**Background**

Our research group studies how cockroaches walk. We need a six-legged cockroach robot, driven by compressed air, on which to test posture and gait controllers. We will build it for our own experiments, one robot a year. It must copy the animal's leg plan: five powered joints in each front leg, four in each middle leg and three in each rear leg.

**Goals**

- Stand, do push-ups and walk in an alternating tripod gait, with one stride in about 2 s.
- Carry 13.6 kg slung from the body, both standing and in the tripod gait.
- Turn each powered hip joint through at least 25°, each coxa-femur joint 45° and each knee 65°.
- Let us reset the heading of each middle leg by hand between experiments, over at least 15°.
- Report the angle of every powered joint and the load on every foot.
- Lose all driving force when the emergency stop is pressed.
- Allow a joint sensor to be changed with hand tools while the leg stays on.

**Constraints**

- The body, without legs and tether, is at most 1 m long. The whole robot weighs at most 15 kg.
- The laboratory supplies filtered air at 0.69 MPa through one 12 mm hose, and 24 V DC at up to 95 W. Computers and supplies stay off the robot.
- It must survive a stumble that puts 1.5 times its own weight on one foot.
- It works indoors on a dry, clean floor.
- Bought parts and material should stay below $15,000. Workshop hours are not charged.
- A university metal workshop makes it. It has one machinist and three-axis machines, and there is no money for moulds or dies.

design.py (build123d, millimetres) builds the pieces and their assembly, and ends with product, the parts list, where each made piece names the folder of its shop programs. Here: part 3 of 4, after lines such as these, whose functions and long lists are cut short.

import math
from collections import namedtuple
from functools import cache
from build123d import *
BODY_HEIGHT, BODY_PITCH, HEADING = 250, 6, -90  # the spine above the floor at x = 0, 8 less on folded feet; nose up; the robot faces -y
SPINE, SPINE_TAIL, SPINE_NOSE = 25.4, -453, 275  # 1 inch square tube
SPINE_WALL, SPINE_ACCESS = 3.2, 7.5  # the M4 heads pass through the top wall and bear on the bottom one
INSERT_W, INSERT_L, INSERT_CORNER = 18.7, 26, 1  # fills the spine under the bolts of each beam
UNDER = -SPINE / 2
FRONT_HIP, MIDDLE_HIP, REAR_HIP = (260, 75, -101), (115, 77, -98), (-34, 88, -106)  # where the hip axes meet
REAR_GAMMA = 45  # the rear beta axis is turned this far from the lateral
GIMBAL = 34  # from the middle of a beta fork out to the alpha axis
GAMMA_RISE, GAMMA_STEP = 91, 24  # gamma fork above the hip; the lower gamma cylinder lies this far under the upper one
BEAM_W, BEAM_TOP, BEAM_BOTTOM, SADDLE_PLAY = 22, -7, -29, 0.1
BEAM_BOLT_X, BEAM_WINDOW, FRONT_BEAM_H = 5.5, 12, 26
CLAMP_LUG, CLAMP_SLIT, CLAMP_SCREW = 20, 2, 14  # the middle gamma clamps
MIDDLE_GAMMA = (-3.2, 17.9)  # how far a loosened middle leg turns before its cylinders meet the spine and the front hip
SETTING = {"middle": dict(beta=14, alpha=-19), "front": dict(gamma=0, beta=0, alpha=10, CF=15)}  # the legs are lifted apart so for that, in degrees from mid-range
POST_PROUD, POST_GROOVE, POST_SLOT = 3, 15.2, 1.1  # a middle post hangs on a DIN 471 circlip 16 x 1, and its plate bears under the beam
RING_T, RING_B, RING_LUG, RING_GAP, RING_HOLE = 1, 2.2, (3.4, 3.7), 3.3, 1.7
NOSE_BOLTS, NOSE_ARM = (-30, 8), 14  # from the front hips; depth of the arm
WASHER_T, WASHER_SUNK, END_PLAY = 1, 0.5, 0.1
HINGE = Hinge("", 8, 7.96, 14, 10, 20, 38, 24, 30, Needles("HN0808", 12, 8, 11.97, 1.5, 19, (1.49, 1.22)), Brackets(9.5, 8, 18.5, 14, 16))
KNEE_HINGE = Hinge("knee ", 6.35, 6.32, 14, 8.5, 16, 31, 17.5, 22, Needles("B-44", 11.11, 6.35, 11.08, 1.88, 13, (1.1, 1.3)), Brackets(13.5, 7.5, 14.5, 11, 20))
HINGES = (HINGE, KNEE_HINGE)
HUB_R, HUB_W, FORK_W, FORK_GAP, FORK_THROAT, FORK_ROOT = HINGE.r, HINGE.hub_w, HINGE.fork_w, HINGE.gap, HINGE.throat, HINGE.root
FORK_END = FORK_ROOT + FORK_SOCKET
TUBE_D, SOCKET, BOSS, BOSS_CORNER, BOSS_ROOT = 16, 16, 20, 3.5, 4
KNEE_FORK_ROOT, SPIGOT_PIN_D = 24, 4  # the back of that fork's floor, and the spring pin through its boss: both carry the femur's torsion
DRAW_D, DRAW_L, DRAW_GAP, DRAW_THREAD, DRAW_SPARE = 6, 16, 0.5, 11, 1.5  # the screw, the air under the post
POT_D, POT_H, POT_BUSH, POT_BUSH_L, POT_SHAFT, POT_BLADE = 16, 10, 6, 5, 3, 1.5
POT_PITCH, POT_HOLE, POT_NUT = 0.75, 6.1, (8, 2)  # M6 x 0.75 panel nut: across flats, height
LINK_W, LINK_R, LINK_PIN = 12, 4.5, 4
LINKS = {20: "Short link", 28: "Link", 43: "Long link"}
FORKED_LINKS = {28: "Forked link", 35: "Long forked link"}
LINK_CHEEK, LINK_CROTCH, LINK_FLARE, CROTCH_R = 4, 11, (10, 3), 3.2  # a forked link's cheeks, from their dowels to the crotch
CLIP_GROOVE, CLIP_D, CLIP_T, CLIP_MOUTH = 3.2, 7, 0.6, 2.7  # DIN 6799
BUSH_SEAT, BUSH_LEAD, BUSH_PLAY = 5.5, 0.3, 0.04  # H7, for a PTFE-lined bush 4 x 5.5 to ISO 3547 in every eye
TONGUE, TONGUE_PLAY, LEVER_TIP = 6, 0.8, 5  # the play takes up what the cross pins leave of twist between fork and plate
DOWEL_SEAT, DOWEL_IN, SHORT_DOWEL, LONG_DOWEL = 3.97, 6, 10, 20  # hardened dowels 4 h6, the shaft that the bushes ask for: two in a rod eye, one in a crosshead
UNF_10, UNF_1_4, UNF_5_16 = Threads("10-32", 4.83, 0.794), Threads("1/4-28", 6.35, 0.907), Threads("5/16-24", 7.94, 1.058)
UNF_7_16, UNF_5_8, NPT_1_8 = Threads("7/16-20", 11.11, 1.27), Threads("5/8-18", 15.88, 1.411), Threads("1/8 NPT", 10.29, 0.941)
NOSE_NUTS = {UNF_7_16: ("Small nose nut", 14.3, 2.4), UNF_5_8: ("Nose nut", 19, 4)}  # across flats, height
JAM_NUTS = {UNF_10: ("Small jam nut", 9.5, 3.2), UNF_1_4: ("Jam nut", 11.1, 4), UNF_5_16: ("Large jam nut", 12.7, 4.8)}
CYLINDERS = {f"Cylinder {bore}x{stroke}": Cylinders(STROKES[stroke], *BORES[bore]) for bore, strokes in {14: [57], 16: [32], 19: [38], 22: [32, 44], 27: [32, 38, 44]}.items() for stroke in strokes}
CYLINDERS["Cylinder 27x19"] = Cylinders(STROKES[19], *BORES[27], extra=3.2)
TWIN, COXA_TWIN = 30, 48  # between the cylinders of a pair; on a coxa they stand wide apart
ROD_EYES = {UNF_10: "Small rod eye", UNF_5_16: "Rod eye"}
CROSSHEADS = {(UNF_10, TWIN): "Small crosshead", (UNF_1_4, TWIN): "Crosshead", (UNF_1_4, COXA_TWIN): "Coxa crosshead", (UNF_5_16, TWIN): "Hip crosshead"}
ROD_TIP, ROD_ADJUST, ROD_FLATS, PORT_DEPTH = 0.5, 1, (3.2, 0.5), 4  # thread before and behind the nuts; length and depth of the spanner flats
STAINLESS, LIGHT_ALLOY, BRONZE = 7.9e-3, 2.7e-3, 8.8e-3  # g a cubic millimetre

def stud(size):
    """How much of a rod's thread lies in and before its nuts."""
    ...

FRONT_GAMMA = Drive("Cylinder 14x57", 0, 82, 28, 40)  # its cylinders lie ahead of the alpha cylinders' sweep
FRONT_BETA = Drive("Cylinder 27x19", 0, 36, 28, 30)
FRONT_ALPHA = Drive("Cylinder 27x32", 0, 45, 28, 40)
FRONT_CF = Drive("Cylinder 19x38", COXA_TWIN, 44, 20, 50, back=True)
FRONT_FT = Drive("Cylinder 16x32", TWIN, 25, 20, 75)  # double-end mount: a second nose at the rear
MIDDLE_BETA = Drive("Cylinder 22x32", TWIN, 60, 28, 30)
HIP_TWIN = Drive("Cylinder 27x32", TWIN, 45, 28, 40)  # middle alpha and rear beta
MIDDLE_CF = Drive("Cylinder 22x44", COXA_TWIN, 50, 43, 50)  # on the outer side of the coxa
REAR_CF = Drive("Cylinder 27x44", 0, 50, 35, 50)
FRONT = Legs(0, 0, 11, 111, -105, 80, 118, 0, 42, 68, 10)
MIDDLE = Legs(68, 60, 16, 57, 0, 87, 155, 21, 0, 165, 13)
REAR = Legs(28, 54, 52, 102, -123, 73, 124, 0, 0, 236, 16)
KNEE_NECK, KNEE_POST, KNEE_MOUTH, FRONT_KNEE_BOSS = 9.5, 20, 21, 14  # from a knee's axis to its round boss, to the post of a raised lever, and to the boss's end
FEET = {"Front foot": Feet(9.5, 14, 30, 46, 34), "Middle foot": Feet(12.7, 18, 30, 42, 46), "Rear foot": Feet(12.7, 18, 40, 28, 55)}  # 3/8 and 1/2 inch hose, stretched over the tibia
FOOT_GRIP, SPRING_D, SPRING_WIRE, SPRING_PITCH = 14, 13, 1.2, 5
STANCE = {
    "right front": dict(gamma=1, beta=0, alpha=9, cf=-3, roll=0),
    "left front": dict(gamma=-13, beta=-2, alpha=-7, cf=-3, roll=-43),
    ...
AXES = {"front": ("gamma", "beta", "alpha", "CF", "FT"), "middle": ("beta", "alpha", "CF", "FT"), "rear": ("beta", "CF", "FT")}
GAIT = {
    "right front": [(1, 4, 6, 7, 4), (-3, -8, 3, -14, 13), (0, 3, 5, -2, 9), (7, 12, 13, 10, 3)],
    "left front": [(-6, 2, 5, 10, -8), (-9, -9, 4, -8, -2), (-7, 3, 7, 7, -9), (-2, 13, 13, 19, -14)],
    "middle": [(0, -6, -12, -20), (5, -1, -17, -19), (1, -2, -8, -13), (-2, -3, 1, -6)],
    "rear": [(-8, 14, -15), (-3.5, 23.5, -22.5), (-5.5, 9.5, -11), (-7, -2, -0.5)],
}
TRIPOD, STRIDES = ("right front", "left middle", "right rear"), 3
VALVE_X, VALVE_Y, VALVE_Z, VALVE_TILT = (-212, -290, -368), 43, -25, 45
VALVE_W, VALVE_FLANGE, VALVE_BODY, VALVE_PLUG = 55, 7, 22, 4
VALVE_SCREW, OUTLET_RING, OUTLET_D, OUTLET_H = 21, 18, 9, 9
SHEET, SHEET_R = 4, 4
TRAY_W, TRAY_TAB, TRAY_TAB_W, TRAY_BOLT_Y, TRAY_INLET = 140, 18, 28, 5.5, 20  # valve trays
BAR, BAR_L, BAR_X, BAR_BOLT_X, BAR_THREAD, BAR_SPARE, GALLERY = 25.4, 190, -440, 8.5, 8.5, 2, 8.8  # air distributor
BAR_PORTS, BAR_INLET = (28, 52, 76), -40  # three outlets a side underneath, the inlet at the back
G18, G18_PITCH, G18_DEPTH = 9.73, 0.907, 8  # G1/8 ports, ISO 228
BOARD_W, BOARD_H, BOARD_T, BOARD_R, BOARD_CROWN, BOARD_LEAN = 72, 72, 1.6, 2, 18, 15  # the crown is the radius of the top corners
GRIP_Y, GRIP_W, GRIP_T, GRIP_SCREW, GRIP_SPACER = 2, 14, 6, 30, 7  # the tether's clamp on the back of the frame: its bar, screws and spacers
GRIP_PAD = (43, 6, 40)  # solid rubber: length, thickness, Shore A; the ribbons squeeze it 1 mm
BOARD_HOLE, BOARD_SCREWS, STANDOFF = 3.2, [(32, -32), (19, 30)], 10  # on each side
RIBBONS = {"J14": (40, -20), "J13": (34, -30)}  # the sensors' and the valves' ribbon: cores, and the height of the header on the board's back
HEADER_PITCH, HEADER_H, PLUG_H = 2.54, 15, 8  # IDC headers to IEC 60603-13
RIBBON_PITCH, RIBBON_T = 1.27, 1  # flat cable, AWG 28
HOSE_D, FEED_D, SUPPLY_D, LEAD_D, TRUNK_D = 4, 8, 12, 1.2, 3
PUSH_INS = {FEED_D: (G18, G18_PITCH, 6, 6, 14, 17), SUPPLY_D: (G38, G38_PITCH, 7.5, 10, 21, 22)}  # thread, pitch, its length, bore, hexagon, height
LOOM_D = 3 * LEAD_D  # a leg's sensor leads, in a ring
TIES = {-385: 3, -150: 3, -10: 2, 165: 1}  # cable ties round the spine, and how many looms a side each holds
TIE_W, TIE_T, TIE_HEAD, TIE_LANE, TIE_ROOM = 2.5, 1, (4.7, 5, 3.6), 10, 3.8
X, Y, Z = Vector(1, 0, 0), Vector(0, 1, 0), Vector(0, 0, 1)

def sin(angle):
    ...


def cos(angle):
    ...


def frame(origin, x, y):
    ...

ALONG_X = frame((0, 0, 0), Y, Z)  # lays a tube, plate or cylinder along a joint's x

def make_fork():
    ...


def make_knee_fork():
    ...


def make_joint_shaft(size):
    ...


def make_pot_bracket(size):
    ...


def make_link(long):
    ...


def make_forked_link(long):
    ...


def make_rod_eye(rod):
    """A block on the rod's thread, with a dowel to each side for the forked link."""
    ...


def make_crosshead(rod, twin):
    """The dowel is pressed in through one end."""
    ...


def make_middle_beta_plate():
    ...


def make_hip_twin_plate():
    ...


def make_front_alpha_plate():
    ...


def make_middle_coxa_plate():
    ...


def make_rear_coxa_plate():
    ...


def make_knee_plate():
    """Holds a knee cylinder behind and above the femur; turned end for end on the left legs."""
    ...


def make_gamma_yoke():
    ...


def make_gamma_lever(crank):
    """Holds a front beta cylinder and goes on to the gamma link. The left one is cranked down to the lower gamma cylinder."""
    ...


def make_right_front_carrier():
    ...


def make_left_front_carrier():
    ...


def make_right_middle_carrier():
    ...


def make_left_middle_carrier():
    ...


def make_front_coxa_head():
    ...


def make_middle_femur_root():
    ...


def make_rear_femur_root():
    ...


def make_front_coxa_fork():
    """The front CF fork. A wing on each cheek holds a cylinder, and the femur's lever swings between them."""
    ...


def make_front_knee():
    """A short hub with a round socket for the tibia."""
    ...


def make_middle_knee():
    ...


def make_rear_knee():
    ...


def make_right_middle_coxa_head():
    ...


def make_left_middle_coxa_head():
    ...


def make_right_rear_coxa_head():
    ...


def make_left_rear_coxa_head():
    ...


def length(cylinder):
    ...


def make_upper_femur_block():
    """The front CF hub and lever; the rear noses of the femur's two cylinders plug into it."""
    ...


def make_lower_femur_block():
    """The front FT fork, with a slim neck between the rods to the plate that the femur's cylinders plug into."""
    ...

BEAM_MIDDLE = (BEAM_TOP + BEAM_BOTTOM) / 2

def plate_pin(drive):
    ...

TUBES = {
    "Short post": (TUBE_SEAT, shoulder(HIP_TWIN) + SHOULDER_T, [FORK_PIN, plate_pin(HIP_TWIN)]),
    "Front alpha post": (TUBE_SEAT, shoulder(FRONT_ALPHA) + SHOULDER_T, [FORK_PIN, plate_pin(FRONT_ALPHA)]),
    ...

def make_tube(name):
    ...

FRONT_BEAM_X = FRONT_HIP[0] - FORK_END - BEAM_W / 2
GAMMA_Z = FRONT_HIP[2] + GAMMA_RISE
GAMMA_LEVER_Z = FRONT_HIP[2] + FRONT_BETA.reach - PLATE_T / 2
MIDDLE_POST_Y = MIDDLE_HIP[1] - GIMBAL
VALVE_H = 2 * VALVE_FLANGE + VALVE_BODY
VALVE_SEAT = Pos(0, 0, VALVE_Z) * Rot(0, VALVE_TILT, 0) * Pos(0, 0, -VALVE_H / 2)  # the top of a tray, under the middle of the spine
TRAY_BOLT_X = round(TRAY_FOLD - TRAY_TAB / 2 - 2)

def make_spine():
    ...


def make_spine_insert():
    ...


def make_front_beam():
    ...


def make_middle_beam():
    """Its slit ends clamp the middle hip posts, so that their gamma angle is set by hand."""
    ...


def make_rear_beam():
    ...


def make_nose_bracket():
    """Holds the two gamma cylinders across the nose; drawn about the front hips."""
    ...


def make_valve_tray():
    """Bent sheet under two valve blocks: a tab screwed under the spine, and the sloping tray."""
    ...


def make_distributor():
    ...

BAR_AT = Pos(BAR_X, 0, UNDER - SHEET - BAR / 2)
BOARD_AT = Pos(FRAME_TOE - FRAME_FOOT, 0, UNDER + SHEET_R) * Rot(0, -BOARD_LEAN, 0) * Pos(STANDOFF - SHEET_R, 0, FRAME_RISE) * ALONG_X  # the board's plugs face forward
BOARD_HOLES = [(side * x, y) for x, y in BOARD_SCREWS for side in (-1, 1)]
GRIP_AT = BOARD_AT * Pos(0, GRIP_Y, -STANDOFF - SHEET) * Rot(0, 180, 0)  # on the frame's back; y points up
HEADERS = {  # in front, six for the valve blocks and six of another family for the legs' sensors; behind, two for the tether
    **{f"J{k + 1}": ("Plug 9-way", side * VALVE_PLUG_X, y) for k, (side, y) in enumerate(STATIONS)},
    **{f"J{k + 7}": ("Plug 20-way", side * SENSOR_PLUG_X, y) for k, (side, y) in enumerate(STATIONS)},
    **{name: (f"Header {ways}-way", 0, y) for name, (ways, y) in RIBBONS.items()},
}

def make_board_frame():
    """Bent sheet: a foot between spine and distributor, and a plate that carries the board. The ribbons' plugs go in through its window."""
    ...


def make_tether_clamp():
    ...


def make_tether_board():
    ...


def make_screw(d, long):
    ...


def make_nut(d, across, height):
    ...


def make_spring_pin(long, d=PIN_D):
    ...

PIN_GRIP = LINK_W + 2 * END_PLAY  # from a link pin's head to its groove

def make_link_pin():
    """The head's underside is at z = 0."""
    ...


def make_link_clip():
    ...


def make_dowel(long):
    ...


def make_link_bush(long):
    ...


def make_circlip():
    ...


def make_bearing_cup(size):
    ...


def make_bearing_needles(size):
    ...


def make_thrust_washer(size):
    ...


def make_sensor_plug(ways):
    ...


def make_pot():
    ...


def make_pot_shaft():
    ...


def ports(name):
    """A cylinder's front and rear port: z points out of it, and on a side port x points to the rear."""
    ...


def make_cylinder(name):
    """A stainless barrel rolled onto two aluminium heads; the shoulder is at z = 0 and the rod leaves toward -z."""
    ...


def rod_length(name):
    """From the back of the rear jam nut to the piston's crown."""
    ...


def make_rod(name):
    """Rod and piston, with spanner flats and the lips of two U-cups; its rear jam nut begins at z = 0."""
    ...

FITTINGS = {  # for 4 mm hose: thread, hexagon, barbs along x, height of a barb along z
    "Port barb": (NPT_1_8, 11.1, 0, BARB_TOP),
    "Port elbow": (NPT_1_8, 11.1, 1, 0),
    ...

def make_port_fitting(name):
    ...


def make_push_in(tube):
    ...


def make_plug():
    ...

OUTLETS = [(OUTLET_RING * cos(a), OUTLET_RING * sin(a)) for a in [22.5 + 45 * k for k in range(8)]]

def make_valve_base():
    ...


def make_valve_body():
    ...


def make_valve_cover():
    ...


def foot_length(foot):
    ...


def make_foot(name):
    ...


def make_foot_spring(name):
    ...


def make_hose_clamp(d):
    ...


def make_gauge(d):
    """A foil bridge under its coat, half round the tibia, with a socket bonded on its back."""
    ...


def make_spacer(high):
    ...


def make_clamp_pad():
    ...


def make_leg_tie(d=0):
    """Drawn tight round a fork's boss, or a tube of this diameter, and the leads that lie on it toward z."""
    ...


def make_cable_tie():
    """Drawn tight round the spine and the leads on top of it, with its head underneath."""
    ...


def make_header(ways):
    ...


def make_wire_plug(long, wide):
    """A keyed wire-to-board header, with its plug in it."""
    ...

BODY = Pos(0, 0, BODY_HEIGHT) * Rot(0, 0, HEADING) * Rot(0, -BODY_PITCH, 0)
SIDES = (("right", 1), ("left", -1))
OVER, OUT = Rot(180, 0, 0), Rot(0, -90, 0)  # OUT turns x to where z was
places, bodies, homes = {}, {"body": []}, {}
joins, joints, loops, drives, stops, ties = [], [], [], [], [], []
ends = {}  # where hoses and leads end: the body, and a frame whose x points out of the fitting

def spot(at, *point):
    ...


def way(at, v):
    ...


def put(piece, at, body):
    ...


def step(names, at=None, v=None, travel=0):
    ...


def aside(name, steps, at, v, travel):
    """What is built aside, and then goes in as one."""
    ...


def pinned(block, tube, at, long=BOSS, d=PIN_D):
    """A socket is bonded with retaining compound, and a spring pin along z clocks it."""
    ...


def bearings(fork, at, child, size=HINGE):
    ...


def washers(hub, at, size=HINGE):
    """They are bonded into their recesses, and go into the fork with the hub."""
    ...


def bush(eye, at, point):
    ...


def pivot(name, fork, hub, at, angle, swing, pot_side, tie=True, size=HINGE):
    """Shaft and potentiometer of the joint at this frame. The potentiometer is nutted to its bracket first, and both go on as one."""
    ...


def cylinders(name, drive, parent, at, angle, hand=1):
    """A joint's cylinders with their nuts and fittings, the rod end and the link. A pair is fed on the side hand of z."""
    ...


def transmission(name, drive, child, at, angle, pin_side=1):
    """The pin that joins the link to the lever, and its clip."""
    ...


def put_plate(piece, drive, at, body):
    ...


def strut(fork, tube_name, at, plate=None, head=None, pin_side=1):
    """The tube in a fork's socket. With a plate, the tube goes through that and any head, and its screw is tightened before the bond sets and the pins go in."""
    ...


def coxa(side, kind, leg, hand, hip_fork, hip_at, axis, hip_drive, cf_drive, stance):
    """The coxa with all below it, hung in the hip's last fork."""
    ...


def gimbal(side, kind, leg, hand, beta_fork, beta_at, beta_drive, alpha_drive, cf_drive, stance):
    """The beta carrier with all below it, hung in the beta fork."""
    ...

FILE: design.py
def front_leg(side, hand, beam):
    name, stance = side + " front", STANCE[side + " front"]
    body, hip = name + " yoke", BODY * frame((FRONT_HIP[0], -hand * FRONT_HIP[1], FRONT_HIP[2]), Y * hand, X)
    level = lambda z: hip * Pos(0, 0, hand * (FRONT_HIP[2] - z))
    gamma_at, drive_at, at = level(GAMMA_Z) * Rot(0, 0, -90), level(GAMMA_LEVER_Z - GAMMA_STEP * (hand < 0)), level(GAMMA_Z) * Rot(0, 0, stance["gamma"])
    beta_at = hip * Rot(0, 0, stance["gamma"]) * frame((GIMBAL, 0, 0), -Z * hand, Y)
    gamma_fork = put("Fork", gamma_at, "body")
    stub, parts = strut(gamma_fork, "Gamma post", gamma_at)
    steps = [*aside(name + " gamma fork", [step(gamma_fork), *bearings(gamma_fork, gamma_at, body), *parts], BODY, X, BEAM_W + 2), *pinned(beam, stub, gamma_at * Pos(FORK_END + BEAM_W / 2))]
    fork, yoke = put("Fork", beta_at, body), put("Gamma yoke", at, body)
    plate = put(side.capitalize() + " gamma lever", beta_at * Pos(plate_pin(FRONT_BETA)[0]) * frame((0, 0, 0), Y, -Z * hand), body)
    post, parts = strut(fork, "Front post", beta_at, plate)
    leg = [step(fork), *bearings(fork, beta_at, name + " carrier"), *parts, bush(plate, drive_at, FRONT_GAMMA.pins(stance["gamma"])[0]),
           step(yoke, beta_at, X, HUB_W + 2), *pinned(yoke, post, beta_at * Pos(GAMMA_RISE) * Rot(90, 0, 0)), *washers(yoke, at),
           *cylinders(name + " beta", FRONT_BETA, body, beta_at, stance["beta"], hand), *gimbal(side, "front", FRONT, hand, fork, beta_at, FRONT_BETA, FRONT_ALPHA, FRONT_CF, stance)]
    steps += [*aside(body, leg, BODY, X, 45), *pivot(name + " gamma", gamma_fork, yoke, gamma_at, stance["gamma"], FRONT_GAMMA.swing, -hand, tie=False)]
    linkage = [*cylinders(name + " gamma", FRONT_GAMMA, "body", drive_at, stance["gamma"], -hand), *transmission(name + " gamma", FRONT_GAMMA, body, drive_at, stance["gamma"], -1)]
    return steps, linkage


def nearest(body, piece, *point):
    """The copy of a piece in a body that lies nearest to a point of the body frame."""
    gaps = {f"{piece}-{k}": (at.position - (BODY * Pos(*point)).position).length for k, at in enumerate(places[piece], 1)}
    return min((name for name in gaps if homes[name] == body), key=gaps.get)

def middle_leg(side, hand, beams):
    """The whole leg turns on its post, between its plate and a circlip, and the beam's clamp holds it where it is set."""
    name, stance = side + " middle", STANCE[side + " middle"]
    body, at = name + " mount", BODY * frame((MIDDLE_HIP[0], -hand * MIDDLE_POST_Y, MIDDLE_HIP[2]), Z, -X)
    fork = put("Fork", at, body)
    post, parts = strut(fork, "Middle post", at, put_plate("Middle beta plate", MIDDLE_BETA, at, body))
    steps = [step(fork), *bearings(fork, at, name + " carrier"), *parts, *cylinders(name + " beta", MIDDLE_BETA, body, at, stance["beta"]),
             *gimbal(side, "middle", MIDDLE, hand, fork, at, MIDDLE_BETA, HIP_TWIN, MIDDLE_CF, stance)]
    lifted = {f"{side} {kind} {axis}": angle - now[axis.lower()] for kind, now in (("middle", stance), ("front", STANCE[side + " front"])) for axis, angle in SETTING[kind].items()}
    joints.append({"name": name + " gamma", "type": "hinge", "on": "body", "moves": body, "at": spot(at, BEAM_MIDDLE - MIDDLE_HIP[2], 0, 0), "axis": way(BODY, Z * hand), "range": list(MIDDLE_GAMMA),
                   "after": lifted, "holds_by": [beams["Middle"], post]})
    meeting = [nearest(body, MIDDLE_BETA.cylinder, MIDDLE_HIP[0], 0, 0), "Spine-1"], [nearest(name + " coxa", MIDDLE_CF.cylinder, FRONT_HIP[0], 0, -BODY_HEIGHT), side.capitalize() + " front carrier-1"]
    stops.extend({"joint": name + " gamma", "at": end, "between": pair} for end, pair in zip(MIDDLE_GAMMA, meeting))
    screw = put("Screw M5x20", BODY * Pos(MIDDLE_HIP[0] + BEAM_W / 2, -hand * (MIDDLE_POST_Y + CLAMP_SCREW), BEAM_MIDDLE) * ALONG_X, "body")
    ring = put("Post circlip", at * Pos(BEAM_TOP - MIDDLE_HIP[2] + POST_SLOT - RING_T) * ALONG_X * Rot(0, 0, 90), body)
    joins.append([ring, post, "snap"])
    return [*aside(name + " leg", steps, BODY, -Z, 30), step(ring, BODY, Z, POST_PROUD + 1), step(screw, BODY, X, 22)]


def rear_leg(side, hand, beam):
    name, stance = side + " rear", STANCE["rear"]
    at = BODY * frame((REAR_HIP[0], -hand * REAR_HIP[1], REAR_HIP[2]), Z, (-cos(REAR_GAMMA), -hand * sin(REAR_GAMMA), 0))
    fork = put("Fork", at, "body")
    post, parts = strut(fork, "Rear post", at, put_plate("Hip twin plate", HIP_TWIN, at, "body"))
    steps = [step(fork), *bearings(fork, at, name + " coxa"), *parts, *cylinders(name + " beta", HIP_TWIN, "body", at, stance["beta"], -hand),
             *coxa(side, "rear", REAR, hand, fork, at, "beta", HIP_TWIN, REAR_CF, stance)]
    return [*aside(name + " leg", steps, BODY, -Z, 30), *pinned(beam, post, at * Pos(BEAM_MIDDLE - REAR_HIP[2]) * Rot(0 if hand > 0 else 180, 0, 0))]


def bolts(piece, points, head=UNDER + SPINE_WALL):
    return step([put(piece, BODY * Pos(x, y, head), "body") for x, y in points], BODY, Z, 42)


def push_in(name, tube, at):
    ends[name] = ("body", at * Pos(0, 0, PUSH_INS[tube][-1]) * OUT)
    return step(put(f"Push-in {tube}", at, "body"), at, Z, 10)


def valve_blocks():
    steps = []
    for k, x in enumerate(VALVE_X):
        feet = [(x + TRAY_BOLT_X, side * TRAY_BOLT_Y) for side in (-1, 1)]
        steps += [step(put("Valve tray", BODY * Pos(x), "body"), BODY, -Z, 10), bolts("Screw M4x8", feet)]
        for side, hand in SIDES:
            name, at, corners = f"{side} valve {k + 1}", BODY * Pos(x, -hand * VALVE_Y) * VALVE_SEAT, (-VALVE_SCREW, VALVE_SCREW)
            steps += [step([put(part, at, "body") for part in ("Valve base", "Valve body", "Valve cover")], at, Z, 8),
                      step([put("Screw M4x40", at * Pos(c, c, VALVE_H), "body") for c in corners], at, Z, 42), push_in(name + " inlet", FEED_D, at * OVER)]
            ends[name + " coils"] = ("body", at * Rot(0, 0, 180) * Pos(VALVE_W / 2 - 0.5 + VALVE_PLUG, 0, VALVE_H / 2))
            ends.update({f"{name} outlet {n}": ("body", at * Pos(u, -hand * v, VALVE_H + OUTLET_H) * OUT) for n, (u, v) in enumerate(OUTLETS, 1)})
    return steps


def tail_end():
    """The air distributor and the tether board."""
    at = BODY * BAR_AT
    steps = [step(put("Board frame", BODY, "body"), BODY, -Z, 10), step(put("Distributor", at, "body"), BODY, -Z, 10), bolts("Screw M4x14", [(BAR_X + side * BAR_BOLT_X, 0) for side in (-1, 1)])]
    for side, hand in SIDES:
        steps += [push_in(f"{side} feed {k}", FEED_D, at * Pos(0, -hand * y, -BAR / 2) * OVER) for k, y in enumerate(BAR_PORTS, 1)]
        steps.append(step(put("Port plug", at * Pos(0, -hand * BAR_L / 2) * Rot(90 * hand, 0, 0), "body"), at, -Y * hand, 9))
    steps.append(push_in("supply", SUPPLY_D, at * Pos(-BAR / 2, BAR_INLET) * OUT))
    at = BODY * BOARD_AT
    spacers = [put("Board spacer", at * Pos(x, y, -STANDOFF), "body") for x, y in BOARD_HOLES]
    board = put("Tether board", at, "body")
    plugs = [put(piece, at * Pos(x, y, BOARD_T), "body") for name, (piece, x, y) in HEADERS.items() if name not in RIBBONS]
    headers = [put(f"Header {ways}-way", at * Pos(0, y) * Rot(0, 180, 0), "body") for ways, y in RIBBONS.values()]
    joins.extend([header, board, "solder"] for header in plugs + headers)
    ends.update({name: ("body", at * Pos(x, y, BOARD_T + PLUG_H) * OUT) for name, (_, x, y) in HEADERS.items() if name not in RIBBONS})
    return [*steps, step(spacers, at, Z, 10), *aside("board", [step(board), step(plugs, at, Z, 5), step(headers, at, -Z, 5)], at, Z, 8), step([put("Screw M3x16", at * Pos(x, y, BOARD_T), "body") for x, y in BOARD_HOLES], at, Z, 18)]


def tether_clamp():
    """Behind the frame a bar presses a rubber pad onto the ribbons with some 250 N, so that no pull reaches their plugs."""
    at, sides = BODY * GRIP_AT, (-GRIP_SCREW, GRIP_SCREW)
    bar, pad = (put(piece, at * Pos(0, 0, GRIP_SPACER), "body") for piece in ("Tether clamp", "Clamp pad"))
    joins.append([pad, bar, "glue"])
    return [step([put("Clamp spacer", at * Pos(x), "body") for x in sides], at, Z, 10), *aside("tether clamp", [step(bar), step(pad, at, -Z, 5)], at, Z, 10),
            step([put("Screw M3x20", at * Pos(x, 0, GRIP_SPACER + GRIP_T), "body") for x in sides], at, Z, 22)]


def robot():
    """The front beam goes on after the middle legs, so that a straight driver reaches their clamp screws."""
    steps = [step(put("Spine", BODY, "body"))]
    beams, bolting = {}, {}
    for kind, x in (("Rear", REAR_HIP[0]), ("Middle", MIDDLE_HIP[0]), ("Front", FRONT_BEAM_X)):
        insert, beams[kind] = put("Spine insert", BODY * Pos(x), "body"), put(kind + " beam", BODY * Pos(x), "body")
        joins.append([insert, "Spine-1", "glue"])
        steps.append(step(insert, BODY, X, SPINE_NOSE - x + INSERT_L))
        bolting[kind] = [step(beams[kind], BODY, -Z, 12), bolts("Screw M5x35", [(x + side * BEAM_BOLT_X, 0) for side in (-1, 1)], SPINE / 2)]
    steps += [*bolting["Rear"], *bolting["Middle"], *tail_end(), *tether_clamp(), *valve_blocks()]
    for side, hand in SIDES:
        steps += rear_leg(side, hand, beams["Rear"])
    for side, hand in SIDES:
        steps += middle_leg(side, hand, beams)
    steps += [*bolting["Front"], step(put("Nose bracket", BODY * Pos(FRONT_HIP[0]), "body"), BODY, -Z, 10), bolts("Screw M4x10", [(FRONT_HIP[0] + x, 0) for x in NOSE_BOLTS])]
    legs, linkages = zip(*[front_leg(side, hand, beams["Front"]) for side, hand in SIDES])
    on_spine = [put("Cable tie", BODY * Pos(x), "body") for x in TIES]
    joins.extend([tie, "Spine-1", "tie"] for tie in on_spine)
    return [*steps, *[s for part in legs + linkages[::-1] for s in part], {"put": on_spine + ties, "in_place": "tied"}]


# Hoses and leads. Their points are in the body frame; a second list rides with the link at the far end.
LINES = {  # each cylinder port: the valve block and outlet that feed it, and the points of its arch
    "right front beta front": (1, 5, [(20, -48, 97)], [(232, -57, 77)]),
    "right front beta rear": (1, 6, [(-138, -30, 64), (193, -36, 120)], [(257, -42, 108)]),
    "right front alpha front": (1, 4, [(142, -124, 81)], [(286, -141, -9)]),
    "right front alpha rear": (1, 3, [(247, -129, 152)], [(305, -120, 86)]),
    "right front CF front": (1, 7, [(222, -120, -24)], [(237, -176, -121)]),
    "right front CF rear": (1, 8, [(-45, -157, 10), (106, -170, -2)], [(192, -138, -20)]),
    "right front FT front": (1, 2, [(47, -113, 77), (281, -181, -75)], [(278, -129, -161)]),
    "right front FT rear": (1, 1, [(88, -151, 50)], [(170, -194, -209)]),
    "right front gamma front": (2, 5, [(13, -4, 51), (347, 11, 9)]),
    "right front gamma rear": (2, 6, [(151, 43, 100), (362, 85, 21)]),
    "right middle beta front": (2, 7, [(-133, -112, 82)], [(-52, -121, 63)]),
    "right middle beta rear": (2, 8, [(-136, -77, 75)], [(-107, -79, 74)]),
    "right middle alpha front": (2, 1, [(-127, -131, 89)], [(93, -142, -3)]),
    "right middle alpha rear": (2, 2, [(-203, -71, 87), (-39, -17, 105)], [(70, -55, 63)]),
    "right middle CF front": (2, 4, [(-123, -38, 76)], [(82, -145, -61)]),
    "right middle CF rear": (2, 3, [(31, -15, 106)], [(182, -103, -28)]),
    "right middle FT front": (3, 3, [(-53, -65, 100)], [(13, -76, 25)]),
    "right middle FT rear": (3, 2, [(-159, -32, 113)], [(33, -93, -75)]),
    "right rear beta front": (3, 7, [(-234, -82, 47), (-110, -116, 28)]),
    "right rear beta rear": (3, 8, [(-233, -16, 67), (-57, -76, 51)]),
    "right rear CF front": (3, 6, [(-232, 16, 54), (-182, 11, 56)], [(4, -68, -56)]),
    "right rear CF rear": (3, 1, [(-132, -98, 63)], [(-21, -111, 42)]),
    "right rear FT front": (3, 4, [(-206, -80, 78)], [(-158, -35, -77)]),
    "right rear FT rear": (3, 5, [(-185, 44, 39)], [(-173, 15, -81)]),
    "left front beta front": (1, 5, [(58, 51, 78)], [(252, 61, 52)]),
    "left front beta rear": (1, 6, [(50, 30, 84)], [(241, 55, 108)]),
    "left front alpha front": (1, 4, [(98, 122, 114), (206, 137, 125)], [(300, 133, 17)]),
    "left front alpha rear": (1, 3, [(-44, 71, 59), (241, 128, 170)], [(311, 114, 91)]),
    "left front CF front": (1, 7, [(-21, 92, 88)], [(240, 182, -140)]),
    "left front CF rear": (1, 8, [(95, 87, 107)], [(233, 112, -10)]),
    "left front FT front": (1, 2, [(114, 145, 90), (298, 160, -58)], [(308, 130, -145)]),
    "left front FT rear": (1, 1, [(-50, 136, 79)], [(190, 242, -73), (201, 191, -178)]),
    "left front gamma front": (2, 5, [(121, -2, 35), (233, 15, 60)]),
    "left front gamma rear": (2, 6, [(242, -48, 89), (306, -78, 75)]),
    "left middle beta front": (2, 7, [(-21, 5, 65)], [(21, 19, 28)]),
    "left middle beta rear": (2, 8, [(-137, -18, 71)], [(-10, 3, 59)]),
    "left middle alpha front": (2, 1, [(-160, 37, 93), (-5, 30, 55)], [(82, 136, 19)]),
    "left middle alpha rear": (2, 2, [(-125, 44, 77), (-7, 22, 117)], [(89, 93, 58)]),
    "left middle CF front": (2, 4, [(-137, 74, 81)], [(81, 137, -61)]),
    "left middle CF rear": (2, 3, [(9, 41, 97)], [(172, 83, -21)]),
    "left middle FT front": (3, 3, [(2, 107, 56)], [(42, 78, -111)]),
    "left middle FT rear": (3, 2, [(-245, 121, 90)], [(-28, 140, -124)]),
    "left rear beta front": (3, 7, [(-223, 39, 85), (-141, 79, 55)]),
    "left rear beta rear": (3, 8, [(-256, 1, 35), (-56, 40, 52)]),
    "left rear CF front": (3, 6, [(-31, 15, 35)], [(2, 64, -48)]),
    "left rear CF rear": (3, 1, [(-135, 85, 88)], [(-22, 114, 33)]),
    "left rear FT front": (3, 4, [(-222, 17, 66), (-173, -21, 0)], [(-168, 3, -89)]),
    "left rear FT rear": (3, 5, [(-168, -46, 58), (-148, -7, -43)], [(-192, 41, -125)]),
}
FEEDS = [  # from the distributor to the three valve blocks on the right; the left ones are their mirror images
    [(-427, -28, -105), (-332, -48, -95)],
    [(-424, -43, -92), (-404, -35, -99)],
    [(-404, -82, -101), (-355, -95, -63), (-385, -101, 8), (-456, -99, 6), (-466, -95, -6), (-434, -58, -70)],
]
LEADS = {  # to each tie on a leg, and from a tie to its sensor; a left one that isn't listed mirrors the right
    "right front beta tie": ([(194, -21, 28)], [(254, -27, -43)]),
    "right front alpha tie": ([(301, -23, -70)], [(298, -75, -51)]),
    "right front alpha": ([(290, -76, -80)], []),
    "right front CF tie": ([(287, -115, -85)], []),
    "right front CF": ([(226, -104, -180)], []),
    "right front FT tie": ([(230, -127, -188)], [(221, -120, -216)]),
    "right front FT": ([(264, -116, -226)], []),
    "right front load tie": ([(270, -129, -224)], [(324, -147, -232)]),
    "right middle beta tie": ([(63, -13, 23)], [(99, -25, -29)]),
    "right middle alpha tie": ([(150, -35, -66)], [(137, -71, -37)]),
    "right middle alpha": ([(140, -75, -70)], []),
    "right middle CF tie": ([(152, -89, -76)], [(124, -107, -104), (102, -96, -120)]),
    "right middle CF": ([(82, -98, -158)], []),
    "right middle FT tie": ([], [(69, -88, -147)]),
    "right middle load tie": ([(83, -239, -108)], [(67, -262, -120)]),
    "right rear beta tie": ([(-100, -48, 21), (-28, -105, -42)], []),
    "right rear beta": ([(-17, -105, -78)], []),
    "right rear CF tie": ([(-21, -123, -84)], [(-69, -104, -97)]),
    "right rear CF": ([(-129, -81, -121)], []),
    "right rear FT tie": ([(-136, -98, -105)], []),
    "right rear load tie": ([(-100, -182, -82)], [(-112, -211, -105)]),
    "left front beta tie": ([(240, 14, 21)], [(245, 28, -42)]),
    "left front alpha tie": ([(283, -4, -72)], [(314, 73, -71), (304, 75, -52)]),
    "left front alpha": ([(289, 67, -80)], []),
    "left front CF tie": ([(308, 76, -91)], []),
    "left front CF": ([], []),
    "left front FT tie": ([(239, 148, -168)], [(245, 157, -185)]),
    "left front FT": ([(280, 140, -210)], []),
    "left front load tie": ([(330, 165, -207)], []),
    "left middle CF tie": ([(157, 88, -75)], [(103, 102, -122)]),
    "left middle CF": ([(75, 103, -154)], []),
    "left middle FT tie": ([(68, 113, -134)], []),
    "left middle load tie": ([(62, 247, -96)], [(43, 267, -107)]),
}
SUPPLY = [(-545, -44, -30), (-610, -34, -54), (-636, 5, -116), (-668, 50, -164), (-735, 75, -167)]
ARCHES = {"J14": [(-505, 0, 56), (-536, 0, 76), (-575, 0, 50), (-590, 0, -5)], "J13": [(-504, 0, 46), (-530, 0, 60), (-563, 0, 38), (-578, 0, -8)]}  # each ribbon rises from the clamp and bends over backward
TETHER = [(-550, -2, -80), (-512, -8, -140), (-508, -22, -180), (-548, -48, -190), (-625, -76, -183), (-710, -90, -174)]
RIBBON_GAP = 5
NYLON, RIBBON, WIRE = "#ece4d6 plastic", "#6b4a40 plastic", "#8c7a68 plastic"


def mirrored(points, hand):
    return [(x, hand * y, z) for x, y, z in points]


def course(start, points, riding=(), end=None):
    """From one frame through points of the body frame to another; each point is passed along the circle through its neighbours."""
    (body, at), (far_body, far) = start, end or ("body", None)
    stops = [(body, at.position), *[(body, (BODY * Pos(p)).position) for p in points], *[(far_body, (BODY * Pos(p)).position) for p in riding], *([(far_body, far.position)] if far else [])]
    chords = [b - a for (_, a), (_, b) in zip(stops, stops[1:])]
    ways = [Vector(way(at, X)), *[a * (b.length / a.length) + b * (a.length / b.length) for a, b in zip(chords, chords[1:])], Vector(way(far, -X)) if far else chords[-1]]
    return [(name, p, v.normalized()) for (name, p), v in zip(stops, ways)]


def cable(d, finish, stations):
    return {"d": d, "finish": finish, "through": [[name, list(p), list(v)] for name, p, v in stations]}


def half_turn(body, a, b, out):
    """A half circle from a to b, which leaves a toward out."""
    return [(body, a, out), (body, (a + b) / 2 + out * ((b - a).length / 2), (b - a).normalized()), (body, b, -out)]


def jumper(port):
    (body, tee), (_, twin) = ends[port + " tee"], ends[port + " twin"]
    out = Vector(way(tee, X))
    facing = out.dot(Vector(way(twin, X))) < 0
    return cable(HOSE_D, NYLON, [(body, tee.position, out), (body, twin.position, out)] if facing else half_turn(body, tee.position, twin.position, out))


def lead_points(name, hand):
    return LEADS.get(name) or [mirrored(part, hand) for part in LEADS.get(name.replace("left", "right"), ([], []))]


def loom(side, hand, k, kind, header):
    """A lead of its own to each sensor of a leg. They run together from the board, under the spine's ties and a tie on each link."""
    sensors = [f"{side} {kind} {sensor}" for sensor in (*AXES[kind], "load")]
    lanes = [BODY * Pos(x, -hand * (TIE_LANE - LOOM_D * (looms - k)), (SPINE + TIE_ROOM) / 2) * Rot(0, 0, 180) for x, looms in TIES.items() if k <= looms]
    trunk, last, leads = [], ends[header], []
    for name, tie in [*[("", ("body", lane)) for lane in lanes], *[(name, ends.get(name + " tie")) for name in sensors]]:
        if tie:
            trunk += course(last, *lead_points(name + " tie", hand), (tie[0], tie[1] * Pos(TIE_W / 2)))
            last = (tie[0], tie[1] * Rot(0, 0, 180) * Pos(TIE_W / 2))
        if name:
            strand, across = [], Vector(way(ends[header][1], Z))
            for body, p, v in trunk:
                across = (across - v * across.dot(v)).normalized()
                turn = 360 * len(leads) / len(sensors)
                strand.append((body, p + (across * cos(turn) + v.cross(across) * sin(turn)) * LEAD_D, v))
            leads.append(cable(LEAD_D, WIRE, strand + course(last, *lead_points(name, hand), ends[name])[1:]))
    return leads


def ribbon(plug, layer):
    """The cores of a ribbon: up from its plug, through the clamp, over in an arch, down behind the tail and away along the floor."""
    (ways, y), path = RIBBONS[plug], [Vector(p) for p in TETHER]
    outward = [Y.cross(b - a).normalized() * (1 - layer) * RIBBON_GAP for a, b in zip([Vector(ARCHES[plug][-1]), *path], [*path[1:], path[-1] - X])]
    on_frame = lambda rise, high: ("body", BODY * GRIP_AT * Pos(0, rise, high) * Rot(0, 0, 90))
    start = on_frame(y - GRIP_Y, HEADER_H - STANDOFF - SHEET + RIBBON_T / 2)
    over = [on_frame(RIBBONS["J14"][1] - GRIP_Y, HEADER_H - STANDOFF - SHEET + 2 * RIBBON_T)] * layer
    into, out = (on_frame(side * GRIP_W / 2, (layer + 0.5) * RIBBON_T) for side in (-1, 1))
    middle = [*[(body, at.position, Vector(way(at, X))) for body, at in (start, *over, into)], *course(out, [*ARCHES[plug], *[p + n for p, n in zip(path, outward)]])]
    across = Vector(way(BODY, Y)) * RIBBON_PITCH
    return [cable(RIBBON_T, RIBBON, [(body, p + across * (k - (ways - 1) / 2), v) for body, p, v in middle]) for k in range(ways)]


def harness():
    cables = [cable(HOSE_D, NYLON, course(ends[f"{port.split()[0]} valve {block} outlet {outlet}"], *points, end=ends[port])) for port, (block, outlet, *points) in LINES.items()]
    cables += [jumper(port) for port in LINES if port + " twin" in ends]
    cables.append(cable(SUPPLY_D, NYLON, course(ends["supply"], SUPPLY)))
    for side, hand in SIDES:
        for k, kind in enumerate(AXES, 1):
            column, coils = k + 3 * (hand < 0), f"{side} valve {k} coils"
            cables.append(cable(FEED_D, NYLON, course(ends[f"{side} feed {k}"], mirrored(FEEDS[k - 1], hand), end=ends[f"{side} valve {k} inlet"])))
            cables.append(cable(TRUNK_D, "black plastic", course(ends[f"J{column}"], *lead_points(coils, hand), ends[coils])))
            cables += loom(side, hand, k, kind, f"J{column + 6}")
    return [*cables, *[core for layer, plug in enumerate(RIBBONS) for core in ribbon(plug, layer)]]


def copies(name, piece):
    return [piece.moved(at) for at in places[name]]


def made(material, *names, finish="aluminium"):
    return {name: {"folder": name.lower().replace(" ", "_"), "material": material, "finish": finish} for name in names}


def bought(what, material, finish, grams, *threads):
    return {"bought": what, "material": material, "finish": finish, "grams": grams, **({"threads": list(threads)} if threads else {})}


def thread(male, d, pitch, at, z0, z1):
    return {"male": male, "d": d, "pitch": pitch, "from": spot(at, 0, 0, z0), "to": spot(at, 0, 0, z1)}


def bought_cylinder(name):
    """Its mass is that of a stainless barrel and rod with aluminium heads and piston."""
    c, own, end, both = CYLINDERS[name], Location(), length(name), name == FRONT_FT.cylinder
    longer = f" extended by {c.extra}" if c.extra else ""
    what = f"double-acting air cylinder, bore {c.bore} x stroke {c.stroke}, stainless barrel, {'double-end' if both else 'nose'} mount {c.nose.name}, rod {c.rod.name}{longer}, ports {c.port.name}, 17 bar"
    threads = [thread(True, *c.nose[1:], own, 0, -c.nose_l), *[thread(True, *c.nose[1:], own, end, end + c.nose_l)] * both, *[thread(False, *c.port[1:], port, 0, -PORT_DEPTH) for port in ports(name)]]
    grams = lambda part, steel: round(steel * STAINLESS + (part.volume - steel) * LIGHT_ALLOY)
    barrel, rod = math.pi / 4 * (c.outside**2 - c.bore**2) * end, math.pi / 4 * c.rod.d**2 * (rod_length(name) + stud(c))
    return {name: bought(what, "stainless steel 304 and aluminium", "stainless steel", grams(make_cylinder(name), barrel), *threads),
            name + " rod": bought(what, "stainless steel 303 and aluminium", "chrome", grams(make_rod(name), rod), thread(True, *c.rod[1:], own, ROD_ADJUST, -stud(c)))}


def bought_hinge(size):
    b = size.bearing
    what = f"full-complement drawn cup needle bearing {b.name}, {size.shaft} x {b.d} x {b.w}, greased"
    return {size.named("bearing cup"): bought(what, "case-hardened sheet steel", "bright steel", b.grams[0]),
            size.named("bearing needles"): bought(what, "bearing steel 100Cr6", "bright steel", b.grams[1]),
            size.named("thrust washer"): bought(f"bronze thrust washer {size.shaft} x {size.washer} x {WASHER_T}", "phosphor bronze", "bronze", round(make_thrust_washer(size).volume * BRONZE, 1))}


def stride(beat):
    """A leg leaves the stance and comes back to it through the air; the two tripods are half a cycle apart."""
    middles, move = {joint["name"]: sum(joint["range"]) / 2 for joint in joints if "range" in joint}, {}
    for leg, kind in [(f"{side} {kind}", kind) for side, _ in SIDES for kind in AXES]:
        lag = 2 * (leg in TRIPOD)
        for axis, angle in zip(AXES[kind], GAIT[leg if leg in GAIT else kind][(beat - lag) % 4]):
            move[f"{leg} {axis}"] = round(angle + middles[f"{leg} {axis}"], 2) if lag <= beat <= 4 * STRIDES - lag else 0
    return move


if __name__ == "__main__":
    order = robot()
    assembly = Compound(children=[
        *copies("Spine", make_spine()),  # Spine
        *copies("Spine insert", make_spine_insert()),  # Spine insert
        *copies("Front beam", make_front_beam()),  # Front beam
        *copies("Middle beam", make_middle_beam()),  # Middle beam
        *copies("Rear beam", make_rear_beam()),  # Rear beam
        *copies("Nose bracket", make_nose_bracket()),  # Nose bracket
        *copies("Valve tray", make_valve_tray()),  # Valve tray
        *copies("Distributor", make_distributor()),  # Distributor
        *copies("Board frame", make_board_frame()),  # Board frame
        *copies("Tether clamp", make_tether_clamp()),  # Tether clamp
        *copies("Tether board", make_tether_board()),  # Tether board
        *copies("Fork", make_fork()),  # Fork
        *copies("Front coxa fork", make_front_coxa_fork()),  # Front coxa fork
        *copies("Knee fork", make_knee_fork()),  # Knee fork
        *copies("Joint shaft", make_joint_shaft(HINGE)),  # Joint shaft
        *copies("Knee joint shaft", make_joint_shaft(KNEE_HINGE)),  # Knee joint shaft
        *copies("Pot bracket", make_pot_bracket(HINGE)),  # Pot bracket
        *copies("Knee pot bracket", make_pot_bracket(KNEE_HINGE)),  # Knee pot bracket
        *copies("Short link", make_link(FRONT_FT.link)),  # Short link
        *copies("Link", make_link(HIP_TWIN.link)),  # Link
        *copies("Long link", make_link(MIDDLE_CF.link)),  # Long link
        *copies("Forked link", make_forked_link(FRONT_BETA.link)),  # Forked link
        *copies("Long forked link", make_forked_link(REAR_CF.link)),  # Long forked link
        *copies("Small rod eye", make_rod_eye(UNF_10)),  # Small rod eye
        *copies("Rod eye", make_rod_eye(UNF_5_16)),  # Rod eye
        *copies("Small crosshead", make_crosshead(UNF_10, TWIN)),  # Small crosshead
        *copies("Crosshead", make_crosshead(UNF_1_4, TWIN)),  # Crosshead
        *copies("Coxa crosshead", make_crosshead(UNF_1_4, COXA_TWIN)),  # Coxa crosshead
        *copies("Hip crosshead", make_crosshead(UNF_5_16, TWIN)),  # Hip crosshead
        *copies("Gamma yoke", make_gamma_yoke()),  # Gamma yoke
        *copies("Right gamma lever", make_gamma_lever(0)),  # Right gamma lever
        *copies("Left gamma lever", make_gamma_lever(GAMMA_STEP)),  # Left gamma lever
        *copies("Right front carrier", make_right_front_carrier()),  # Right front carrier
        *copies("Left front carrier", make_left_front_carrier()),  # Left front carrier
        *copies("Right middle carrier", make_right_middle_carrier()),  # Right middle carrier
        *copies("Left middle carrier", make_left_middle_carrier()),  # Left middle carrier
        *copies("Middle beta plate", make_middle_beta_plate()),  # Middle beta plate
        *copies("Hip twin plate", make_hip_twin_plate()),  # Hip twin plate
        *copies("Front alpha plate", make_front_alpha_plate()),  # Front alpha plate
        *copies("Middle coxa plate", make_middle_coxa_plate()),  # Middle coxa plate
        *copies("Rear coxa plate", make_rear_coxa_plate()),  # Rear coxa plate
        *copies("Knee plate", make_knee_plate()),  # Knee plate
        *copies("Front coxa head", make_front_coxa_head()),  # Front coxa head
        *copies("Right middle coxa head", make_right_middle_coxa_head()),  # Right middle coxa head
        *copies("Left middle coxa head", make_left_middle_coxa_head()),  # Left middle coxa head
        *copies("Right rear coxa head", make_right_rear_coxa_head()),  # Right rear coxa head
        *copies("Left rear coxa head", make_left_rear_coxa_head()),  # Left rear coxa head
        *copies("Middle femur root", make_middle_femur_root()),  # Middle femur root
        *copies("Rear femur root", make_rear_femur_root()),  # Rear femur root
        *copies("Upper femur block", make_upper_femur_block()),  # Upper femur block
        *copies("Lower femur block", make_lower_femur_block()),  # Lower femur block
        *copies("Front knee", make_front_knee()),  # Front knee
        *copies("Middle knee", make_middle_knee()),  # Middle knee
        *copies("Rear knee", make_rear_knee()),  # Rear knee
        *copies("Short post", make_tube("Short post")),  # Short post
        *copies("Front alpha post", make_tube("Front alpha post")),  # Front alpha post
        *copies("Gamma post", make_tube("Gamma post")),  # Gamma post
        *copies("Front post", make_tube("Front post")),  # Front post
        *copies("Middle post", make_tube("Middle post")),  # Middle post
        *copies("Rear post", make_tube("Rear post")),  # Rear post
        *copies("Right front coxa", make_tube("Right front coxa")),  # Right front coxa
        *copies("Left front coxa", make_tube("Left front coxa")),  # Left front coxa
        *copies("Middle coxa", make_tube("Middle coxa")),  # Middle coxa
        *copies("Right rear coxa", make_tube("Right rear coxa")),  # Right rear coxa
        *copies("Left rear coxa", make_tube("Left rear coxa")),  # Left rear coxa
        *copies("Middle femur", make_tube("Middle femur")),  # Middle femur
        *copies("Rear femur", make_tube("Rear femur")),  # Rear femur
        *copies("Front tibia", make_tube("Front tibia")),  # Front tibia
        *copies("Middle tibia", make_tube("Middle tibia")),  # Middle tibia
        *copies("Rear tibia", make_tube("Rear tibia")),  # Rear tibia
        *copies("Cylinder 14x57", make_cylinder("Cylinder 14x57")),  # Cylinder 14x57
        *copies("Cylinder 14x57 rod", make_rod("Cylinder 14x57")),  # Cylinder 14x57 rod
        *copies("Cylinder 16x32", make_cylinder("Cylinder 16x32")),  # Cylinder 16x32
        *copies("Cylinder 16x32 rod", make_rod("Cylinder 16x32")),  # Cylinder 16x32 rod
        *copies("Cylinder 19x38", make_cylinder("Cylinder 19x38")),  # Cylinder 19x38
        *copies("Cylinder 19x38 rod", make_rod("Cylinder 19x38")),  # Cylinder 19x38 rod
        *copies("Cylinder 22x32", make_cylinder("Cylinder 22x32")),  # Cylinder 22x32
        *copies("Cylinder 22x32 rod", make_rod("Cylinder 22x32")),  # Cylinder 22x32 rod
        *copies("Cylinder 22x44", make_cylinder("Cylinder 22x44")),  # Cylinder 22x44
        *copies("Cylinder 22x44 rod", make_rod("Cylinder 22x44")),  # Cylinder 22x44 rod
        *copies("Cylinder 27x19", make_cylinder("Cylinder 27x19")),  # Cylinder 27x19
        *copies("Cylinder 27x19 rod", make_rod("Cylinder 27x19")),  # Cylinder 27x19 rod
        *copies("Cylinder 27x32", make_cylinder("Cylinder 27x32")),  # Cylinder 27x32
        *copies("Cylinder 27x32 rod", make_rod("Cylinder 27x32")),  # Cylinder 27x32 rod
        *copies("Cylinder 27x38", make_cylinder("Cylinder 27x38")),  # Cylinder 27x38
        *copies("Cylinder 27x38 rod", make_rod("Cylinder 27x38")),  # Cylinder 27x38 rod
        *copies("Cylinder 27x44", make_cylinder("Cylinder 27x44")),  # Cylinder 27x44
        *copies("Cylinder 27x44 rod", make_rod("Cylinder 27x44")),  # Cylinder 27x44 rod
        *copies("Bearing cup", make_bearing_cup(HINGE)),  # Bearing cup
        *copies("Knee bearing cup", make_bearing_cup(KNEE_HINGE)),  # Knee bearing cup
        *copies("Bearing needles", make_bearing_needles(HINGE)),  # Bearing needles
        *copies("Knee bearing needles", make_bearing_needles(KNEE_HINGE)),  # Knee bearing needles
        *copies("Thrust washer", make_thrust_washer(HINGE)),  # Thrust washer
        *copies("Knee thrust washer", make_thrust_washer(KNEE_HINGE)),  # Knee thrust washer
        *copies("Link pin", make_link_pin()),  # Link pin
        *copies("Link clip", make_link_clip()),  # Link clip
        *copies("Link bush", make_link_bush(TONGUE)),  # Link bush
        *copies("Short link bush", make_link_bush(LINK_CHEEK)),  # Short link bush
        *copies("Dowel 4x10", make_dowel(SHORT_DOWEL)),  # Dowel 4x10
        *copies("Dowel 4x20", make_dowel(LONG_DOWEL)),  # Dowel 4x20
        *copies("Post circlip", make_circlip()),  # Post circlip
        *copies("Spring pin 3x20", make_spring_pin(BOSS)),  # Spring pin 3x20
        *copies("Spring pin 3x16", make_spring_pin(TUBE_D)),  # Spring pin 3x16

        *copies("Spring pin 3x14", make_spring_pin(FRONT_KNEE_BOSS)),  # Spring pin 3x14
        *copies("Spring pin 4x16", make_spring_pin(TUBE_D, SPIGOT_PIN_D)),  # Spring pin 4x16
        *copies("Potentiometer", make_pot()),  # Potentiometer
        *copies("Potentiometer shaft", make_pot_shaft()),  # Potentiometer shaft
        *copies("Pot nut", make_nut(POT_BUSH, *POT_NUT)),  # Pot nut
        *copies("Pot plug", make_sensor_plug(3)),  # Pot plug
        *copies("Gauge plug", make_sensor_plug(4)),  # Gauge plug
        *copies("Port barb", make_port_fitting("Port barb")),  # Port barb
        *copies("Port elbow", make_port_fitting("Port elbow")),  # Port elbow
        *copies("Port tee", make_port_fitting("Port tee")),  # Port tee
        *copies("Port run tee", make_port_fitting("Port run tee")),  # Port run tee
        *copies("Small port tee", make_port_fitting("Small port tee")),  # Small port tee
        *copies("Small port run tee", make_port_fitting("Small port run tee")),  # Small port run tee
        *copies("Small port elbow", make_port_fitting("Small port elbow")),  # Small port elbow
        *copies("Push-in 8", make_push_in(FEED_D)),  # Push-in 8
        *copies("Push-in 12", make_push_in(SUPPLY_D)),  # Push-in 12
        *copies("Port plug", make_plug()),  # Port plug
        *copies("Valve base", make_valve_base()),  # Valve base
        *copies("Valve body", make_valve_body()),  # Valve body
        *copies("Valve cover", make_valve_cover()),  # Valve cover
        *copies("Nose nut", make_nut(UNF_5_8.d, *NOSE_NUTS[UNF_5_8][1:])),  # Nose nut
        *copies("Small nose nut", make_nut(UNF_7_16.d, *NOSE_NUTS[UNF_7_16][1:])),  # Small nose nut
        *copies("Small jam nut", make_nut(UNF_10.d, *JAM_NUTS[UNF_10][1:])),  # Small jam nut
        *copies("Jam nut", make_nut(UNF_1_4.d, *JAM_NUTS[UNF_1_4][1:])),  # Jam nut
        *copies("Large jam nut", make_nut(UNF_5_16.d, *JAM_NUTS[UNF_5_16][1:])),  # Large jam nut
        *copies("Cable tie", make_cable_tie()),  # Cable tie
        *copies("Leg tie", make_leg_tie()),  # Leg tie
        *copies("Tube tie 10", make_leg_tie(FRONT.tibia_d)),  # Tube tie 10
        *copies("Tube tie 13", make_leg_tie(MIDDLE.tibia_d)),  # Tube tie 13
        *copies("Tube tie 16", make_leg_tie(REAR.tibia_d)),  # Tube tie 16
        *copies("Tube tie 18", make_leg_tie(FRONT_FT.size.outside)),  # Tube tie 18
        *copies("Board spacer", make_spacer(STANDOFF)),  # Board spacer
        *copies("Clamp spacer", make_spacer(GRIP_SPACER)),  # Clamp spacer
        *copies("Clamp pad", make_clamp_pad()),  # Clamp pad
        *copies("Front foot", make_foot("Front foot")),  # Front foot
        *copies("Middle foot", make_foot("Middle foot")),  # Middle foot
        *copies("Rear foot", make_foot("Rear foot")),  # Rear foot
        *copies("Middle foot spring", make_foot_spring("Middle foot")),  # Middle foot spring
        *copies("Rear foot spring", make_foot_spring("Rear foot")),  # Rear foot spring
        *copies("Foot clamp 14", make_hose_clamp(14)),  # Foot clamp 14
        *copies("Foot clamp 18", make_hose_clamp(18)),  # Foot clamp 18
        *copies("Strain gauge 10", make_gauge(10)),  # Strain gauge 10
        *copies("Strain gauge 13", make_gauge(13)),  # Strain gauge 13
        *copies("Strain gauge 16", make_gauge(16)),  # Strain gauge 16
        *copies("Header 40-way", make_header(40)),  # Header 40-way
        *copies("Header 34-way", make_header(34)),  # Header 34-way
        *copies("Plug 9-way", make_wire_plug(15, 3.5)),  # Plug 9-way
        *copies("Plug 20-way", make_wire_plug(13, 5)),  # Plug 20-way
        *copies("Screw M2.5x16", make_screw(2.5, 16)),  # Screw M2.5x16
        *copies("Screw M2.5x20", make_screw(2.5, 20)),  # Screw M2.5x20
        *copies("Screw M3x16", make_screw(3, 16)),  # Screw M3x16
        *copies("Screw M3x20", make_screw(3, 20)),  # Screw M3x20
        *copies("Screw M4x8", make_screw(4, 8)),  # Screw M4x8
        *copies("Screw M4x10", make_screw(4, 10)),  # Screw M4x10
        *copies("Screw M4x14", make_screw(4, 14)),  # Screw M4x14
        *copies("Screw M4x40", make_screw(4, 40)),  # Screw M4x40
        *copies("Screw M5x20", make_screw(5, 20)),  # Screw M5x20
        *copies("Screw M5x35", make_screw(5, 35)),  # Screw M5x35
        *copies("Screw M6x16", make_screw(DRAW_D, DRAW_L)),  # Screw M6x16
    ])

    own = Location()
    pot = "wire-wound potentiometer 16 mm, 10k linear, single turn, bladed shaft, with keyed 3-way socket"
    valve = "block of eight 3/2 solenoid valves, closed at rest, 24 V 1.9 W each, 200 Hz, 8 bar"
    pieces = {
        **made("aluminium 6063-T6", "Spine"),
        **made("aluminium 6061-T6", "Spine insert", "Nose bracket", "Distributor", "Pot bracket", "Knee pot bracket"),
        **made("aluminium 5052-H32", "Valve tray", "Board frame", "Tether clamp"),
        **made("aluminium 7075-T6", "Front beam", "Middle beam", "Rear beam", "Fork", "Front coxa fork", "Knee fork", *LINKS.values(), *FORKED_LINKS.values(), *ROD_EYES.values(), *CROSSHEADS.values(), "Gamma yoke",
               "Middle beta plate", "Hip twin plate", "Front alpha plate", "Middle coxa plate", "Rear coxa plate", "Knee plate", "Front coxa head", "Middle femur root", "Rear femur root", "Upper femur block", "Lower femur block", "Front knee", "Middle knee", "Rear knee", *TUBES,
               *[f"{side} {part}" for side in ("Right", "Left") for part in ("gamma lever", "front carrier", "middle carrier", "middle coxa head", "rear coxa head")]),
        **made("bearing steel 100Cr6", "Joint shaft", "Knee joint shaft", finish="bright steel"),
        **made("FR4", "Tether board", finish="black plastic"),
        **{name: entry for cylinder in CYLINDERS for name, entry in bought_cylinder(cylinder).items()},
        **{name: entry for size in HINGES for name, entry in bought_hinge(size).items()},
        "Link pin": bought(f"headed hinge pin {LINK_PIN} x {PIN_GRIP:g}, hardened and ground, grooved for an E-clip", "hardened steel, 50 HRC", "ground steel", 1.6),
        "Link clip": {"bought": f"DIN6799 {CLIP_GROOVE}"},
        **{name: bought(f"PTFE-lined plain bush ISO 3547, {LINK_PIN} x {BUSH_SEAT} x {long}", "mild steel strip with sintered bronze and PTFE lining", "tin-plated steel", grams)
           for name, long, grams in (("Link bush", TONGUE, 0.5), ("Short link bush", LINK_CHEEK, 0.33))},
        **{f"Dowel 4x{long}": bought(f"ground dowel pin {LINK_PIN} h6 x {long}, hardened steel", "hardened steel, 60 HRC", "ground steel", round(0.099 * long, 2)) for long in (SHORT_DOWEL, LONG_DOWEL)},
        "Post circlip": {**bought("shaft circlip DIN 471 16 x 1, groove 15.2 x 1.1", "spring steel", "blackened spring steel", 0.76), "flexible": True},
        **{name: bought(f"{kind} nut {size.name}, hexagon {across}, {high} thick", "steel", "zinc steel", round(make_nut(size.d, across, high).volume * STAINLESS, 1), thread(False, *size[1:], own, 0, high))
           for kind, nuts in (("thin mounting", NOSE_NUTS), ("jam", JAM_NUTS)) for size, (name, across, high) in nuts.items()},
        **{f"Spring pin 3x{n}": bought(f"slotted spring pin ISO 8752 3 x {n}, heavy duty", "spring steel", "blackened steel", 0.035 * n) for n in (BOSS, TUBE_D, FRONT_KNEE_BOSS)},
        "Spring pin 4x16": bought(f"slotted spring pin ISO 8752 {SPIGOT_PIN_D} x {TUBE_D}, heavy duty", "spring steel", "blackened steel", 1),
        "Potentiometer": bought(pot, "stainless steel", "stainless steel", 12, thread(True, POT_BUSH, POT_PITCH, own, 0, -POT_BUSH_L)),
        "Potentiometer shaft": bought(pot, "stainless steel", "stainless steel", 0.5),
        "Pot nut": bought("thin panel nut M6x0.75, hexagon 8, 2 thick, brass", "brass", "nickel", 0.45, thread(False, POT_BUSH, POT_PITCH, own, 0, POT_NUT[1])),
        **{name: bought(f"JST ZH plug ZHR-{ways}, keyed, with crimp contacts", "PA66", "#d8cfb4 plastic", 0.1) for name, ways in (("Pot plug", 3), ("Gauge plug", 4))},
        **{name: bought(f"{form} barb fitting {FITTINGS[name][0].name}, 4 mm tube, sealed", material, finish, grams, thread(True, *FITTINGS[name][0][1:], own, 0.5, 0.5 - PORT_DEPTH))
           for name, form, material, finish, grams in (("Port barb", "straight", "brass", "brass", 5.6), ("Port elbow", "swivel elbow", "PA6", "black plastic", 1), ("Port tee", "swivel branch tee", "PA6", "black plastic", 1),
                                                       ("Small port tee", "swivel branch tee", "PA6", "black plastic", 0.5), ("Small port run tee", "swivel run tee", "PA6", "black plastic", 0.5),
                                                       ("Small port elbow", "swivel elbow", "PA6", "black plastic", 0.5), ("Port run tee", "swivel run tee", "PA6", "black plastic", 1))},
        **{f"Push-in {d}": bought(f"one-touch male connector {size} for {d} mm tube, metal, with face seal, 10 bar", "brass", "nickel", grams, thread(True, *PUSH_INS[d][:2], own, 0, -PUSH_INS[d][2]))
           for d, size, grams in ((FEED_D, "G1/8", 12), (SUPPLY_D, "G3/8", 36))},
        "Port plug": bought("screw plug G1/8, hexagon socket, with face seal", "steel", "blackened steel", 6, thread(True, G18, G18_PITCH, own, 0, -7)),
        "Valve base": bought(valve, "aluminium", "aluminium", 50, thread(False, G18, G18_PITCH, own, 0, VALVE_FLANGE)),
        "Valve body": bought(valve, "PPS-GF40, copper and iron", "black plastic", 178),
        "Valve cover": bought(valve, "aluminium and brass", "#b09468 paint", 70),
        **{name: bought(f"clear PVC hose {foot.bore} x {foot.outside}, cut to length", "TPE", "clear", round(0.12 * foot_length(foot))) for name, foot in FEET.items()},
        **{f"{kind} foot spring": {**bought(f"compression spring {SPRING_D} x {SPRING_WIRE} x {foot_length(FEET[kind + ' foot']):.0f}", "spring steel", "zinc steel", 4), "flexible": True} for kind in ("Middle", "Rear")},
        **{f"Foot clamp {d}": bought(f"worm drive hose clamp for {d} mm, band 8", "stainless steel 304", "stainless steel", 9) for d in (14, 18)},
        **{f"Strain gauge {d}": bought(f"foil strain gauge bridge 350 ohm, for {d} mm tube, with keyed 4-way socket", "polyimide", "#a8702c plastic", 0.3) for d in (10, 13, 16)},
        **{f"Header {n}-way": bought(f"keyed box header {n}-way, 2.54 mm pitch, with strain-relief plug and retaining clip", "PBT-GF30", "dark grey plastic", 0.25 * n) for n, _ in RIBBONS.values()},
        "Plug 9-way": bought("JST ZH header B9B-ZR with its plug, 9-way, 1 A", "PA6", "#d8cfb4 plastic", 0.5),
        "Plug 20-way": bought("JST SHD header BM20B-SRDS with its plug, 20-way, 1 A", "PA66", "#d8cfb4 plastic", 0.6),
        "Board spacer": bought(f"spacer sleeve 3.2 x 6 x {STANDOFF}, nylon", "PA6", "white plastic", 0.2),
        **{name: {**bought("cable tie 2.5 x 160, nylon, 80 N", "PA66", "natural white nylon", 0.45), "flexible": True} for name in ("Cable tie", "Leg tie")},
        **{name: {**bought("cable tie 2.5 x 100, nylon, 80 N", "PA66", "natural white nylon", 0.3), "flexible": True} for name in places if name.startswith("Tube tie")},
        "Clamp spacer": bought(f"spacer sleeve 3.2 x 6 x {GRIP_SPACER}, aluminium", "aluminium", "aluminium", 0.4),
        "Clamp pad": bought(f"self-adhesive solid rubber strip {GRIP_W} x {GRIP_PAD[1]}, {GRIP_PAD[2]} Shore A, cut to length", "rubber CR", "black rubber", round(1.3e-3 * make_clamp_pad().volume, 1)),
        **{name: {"bought": "ISO4762 " + name.split()[1]} for name in places if name.startswith("Screw")},
    }
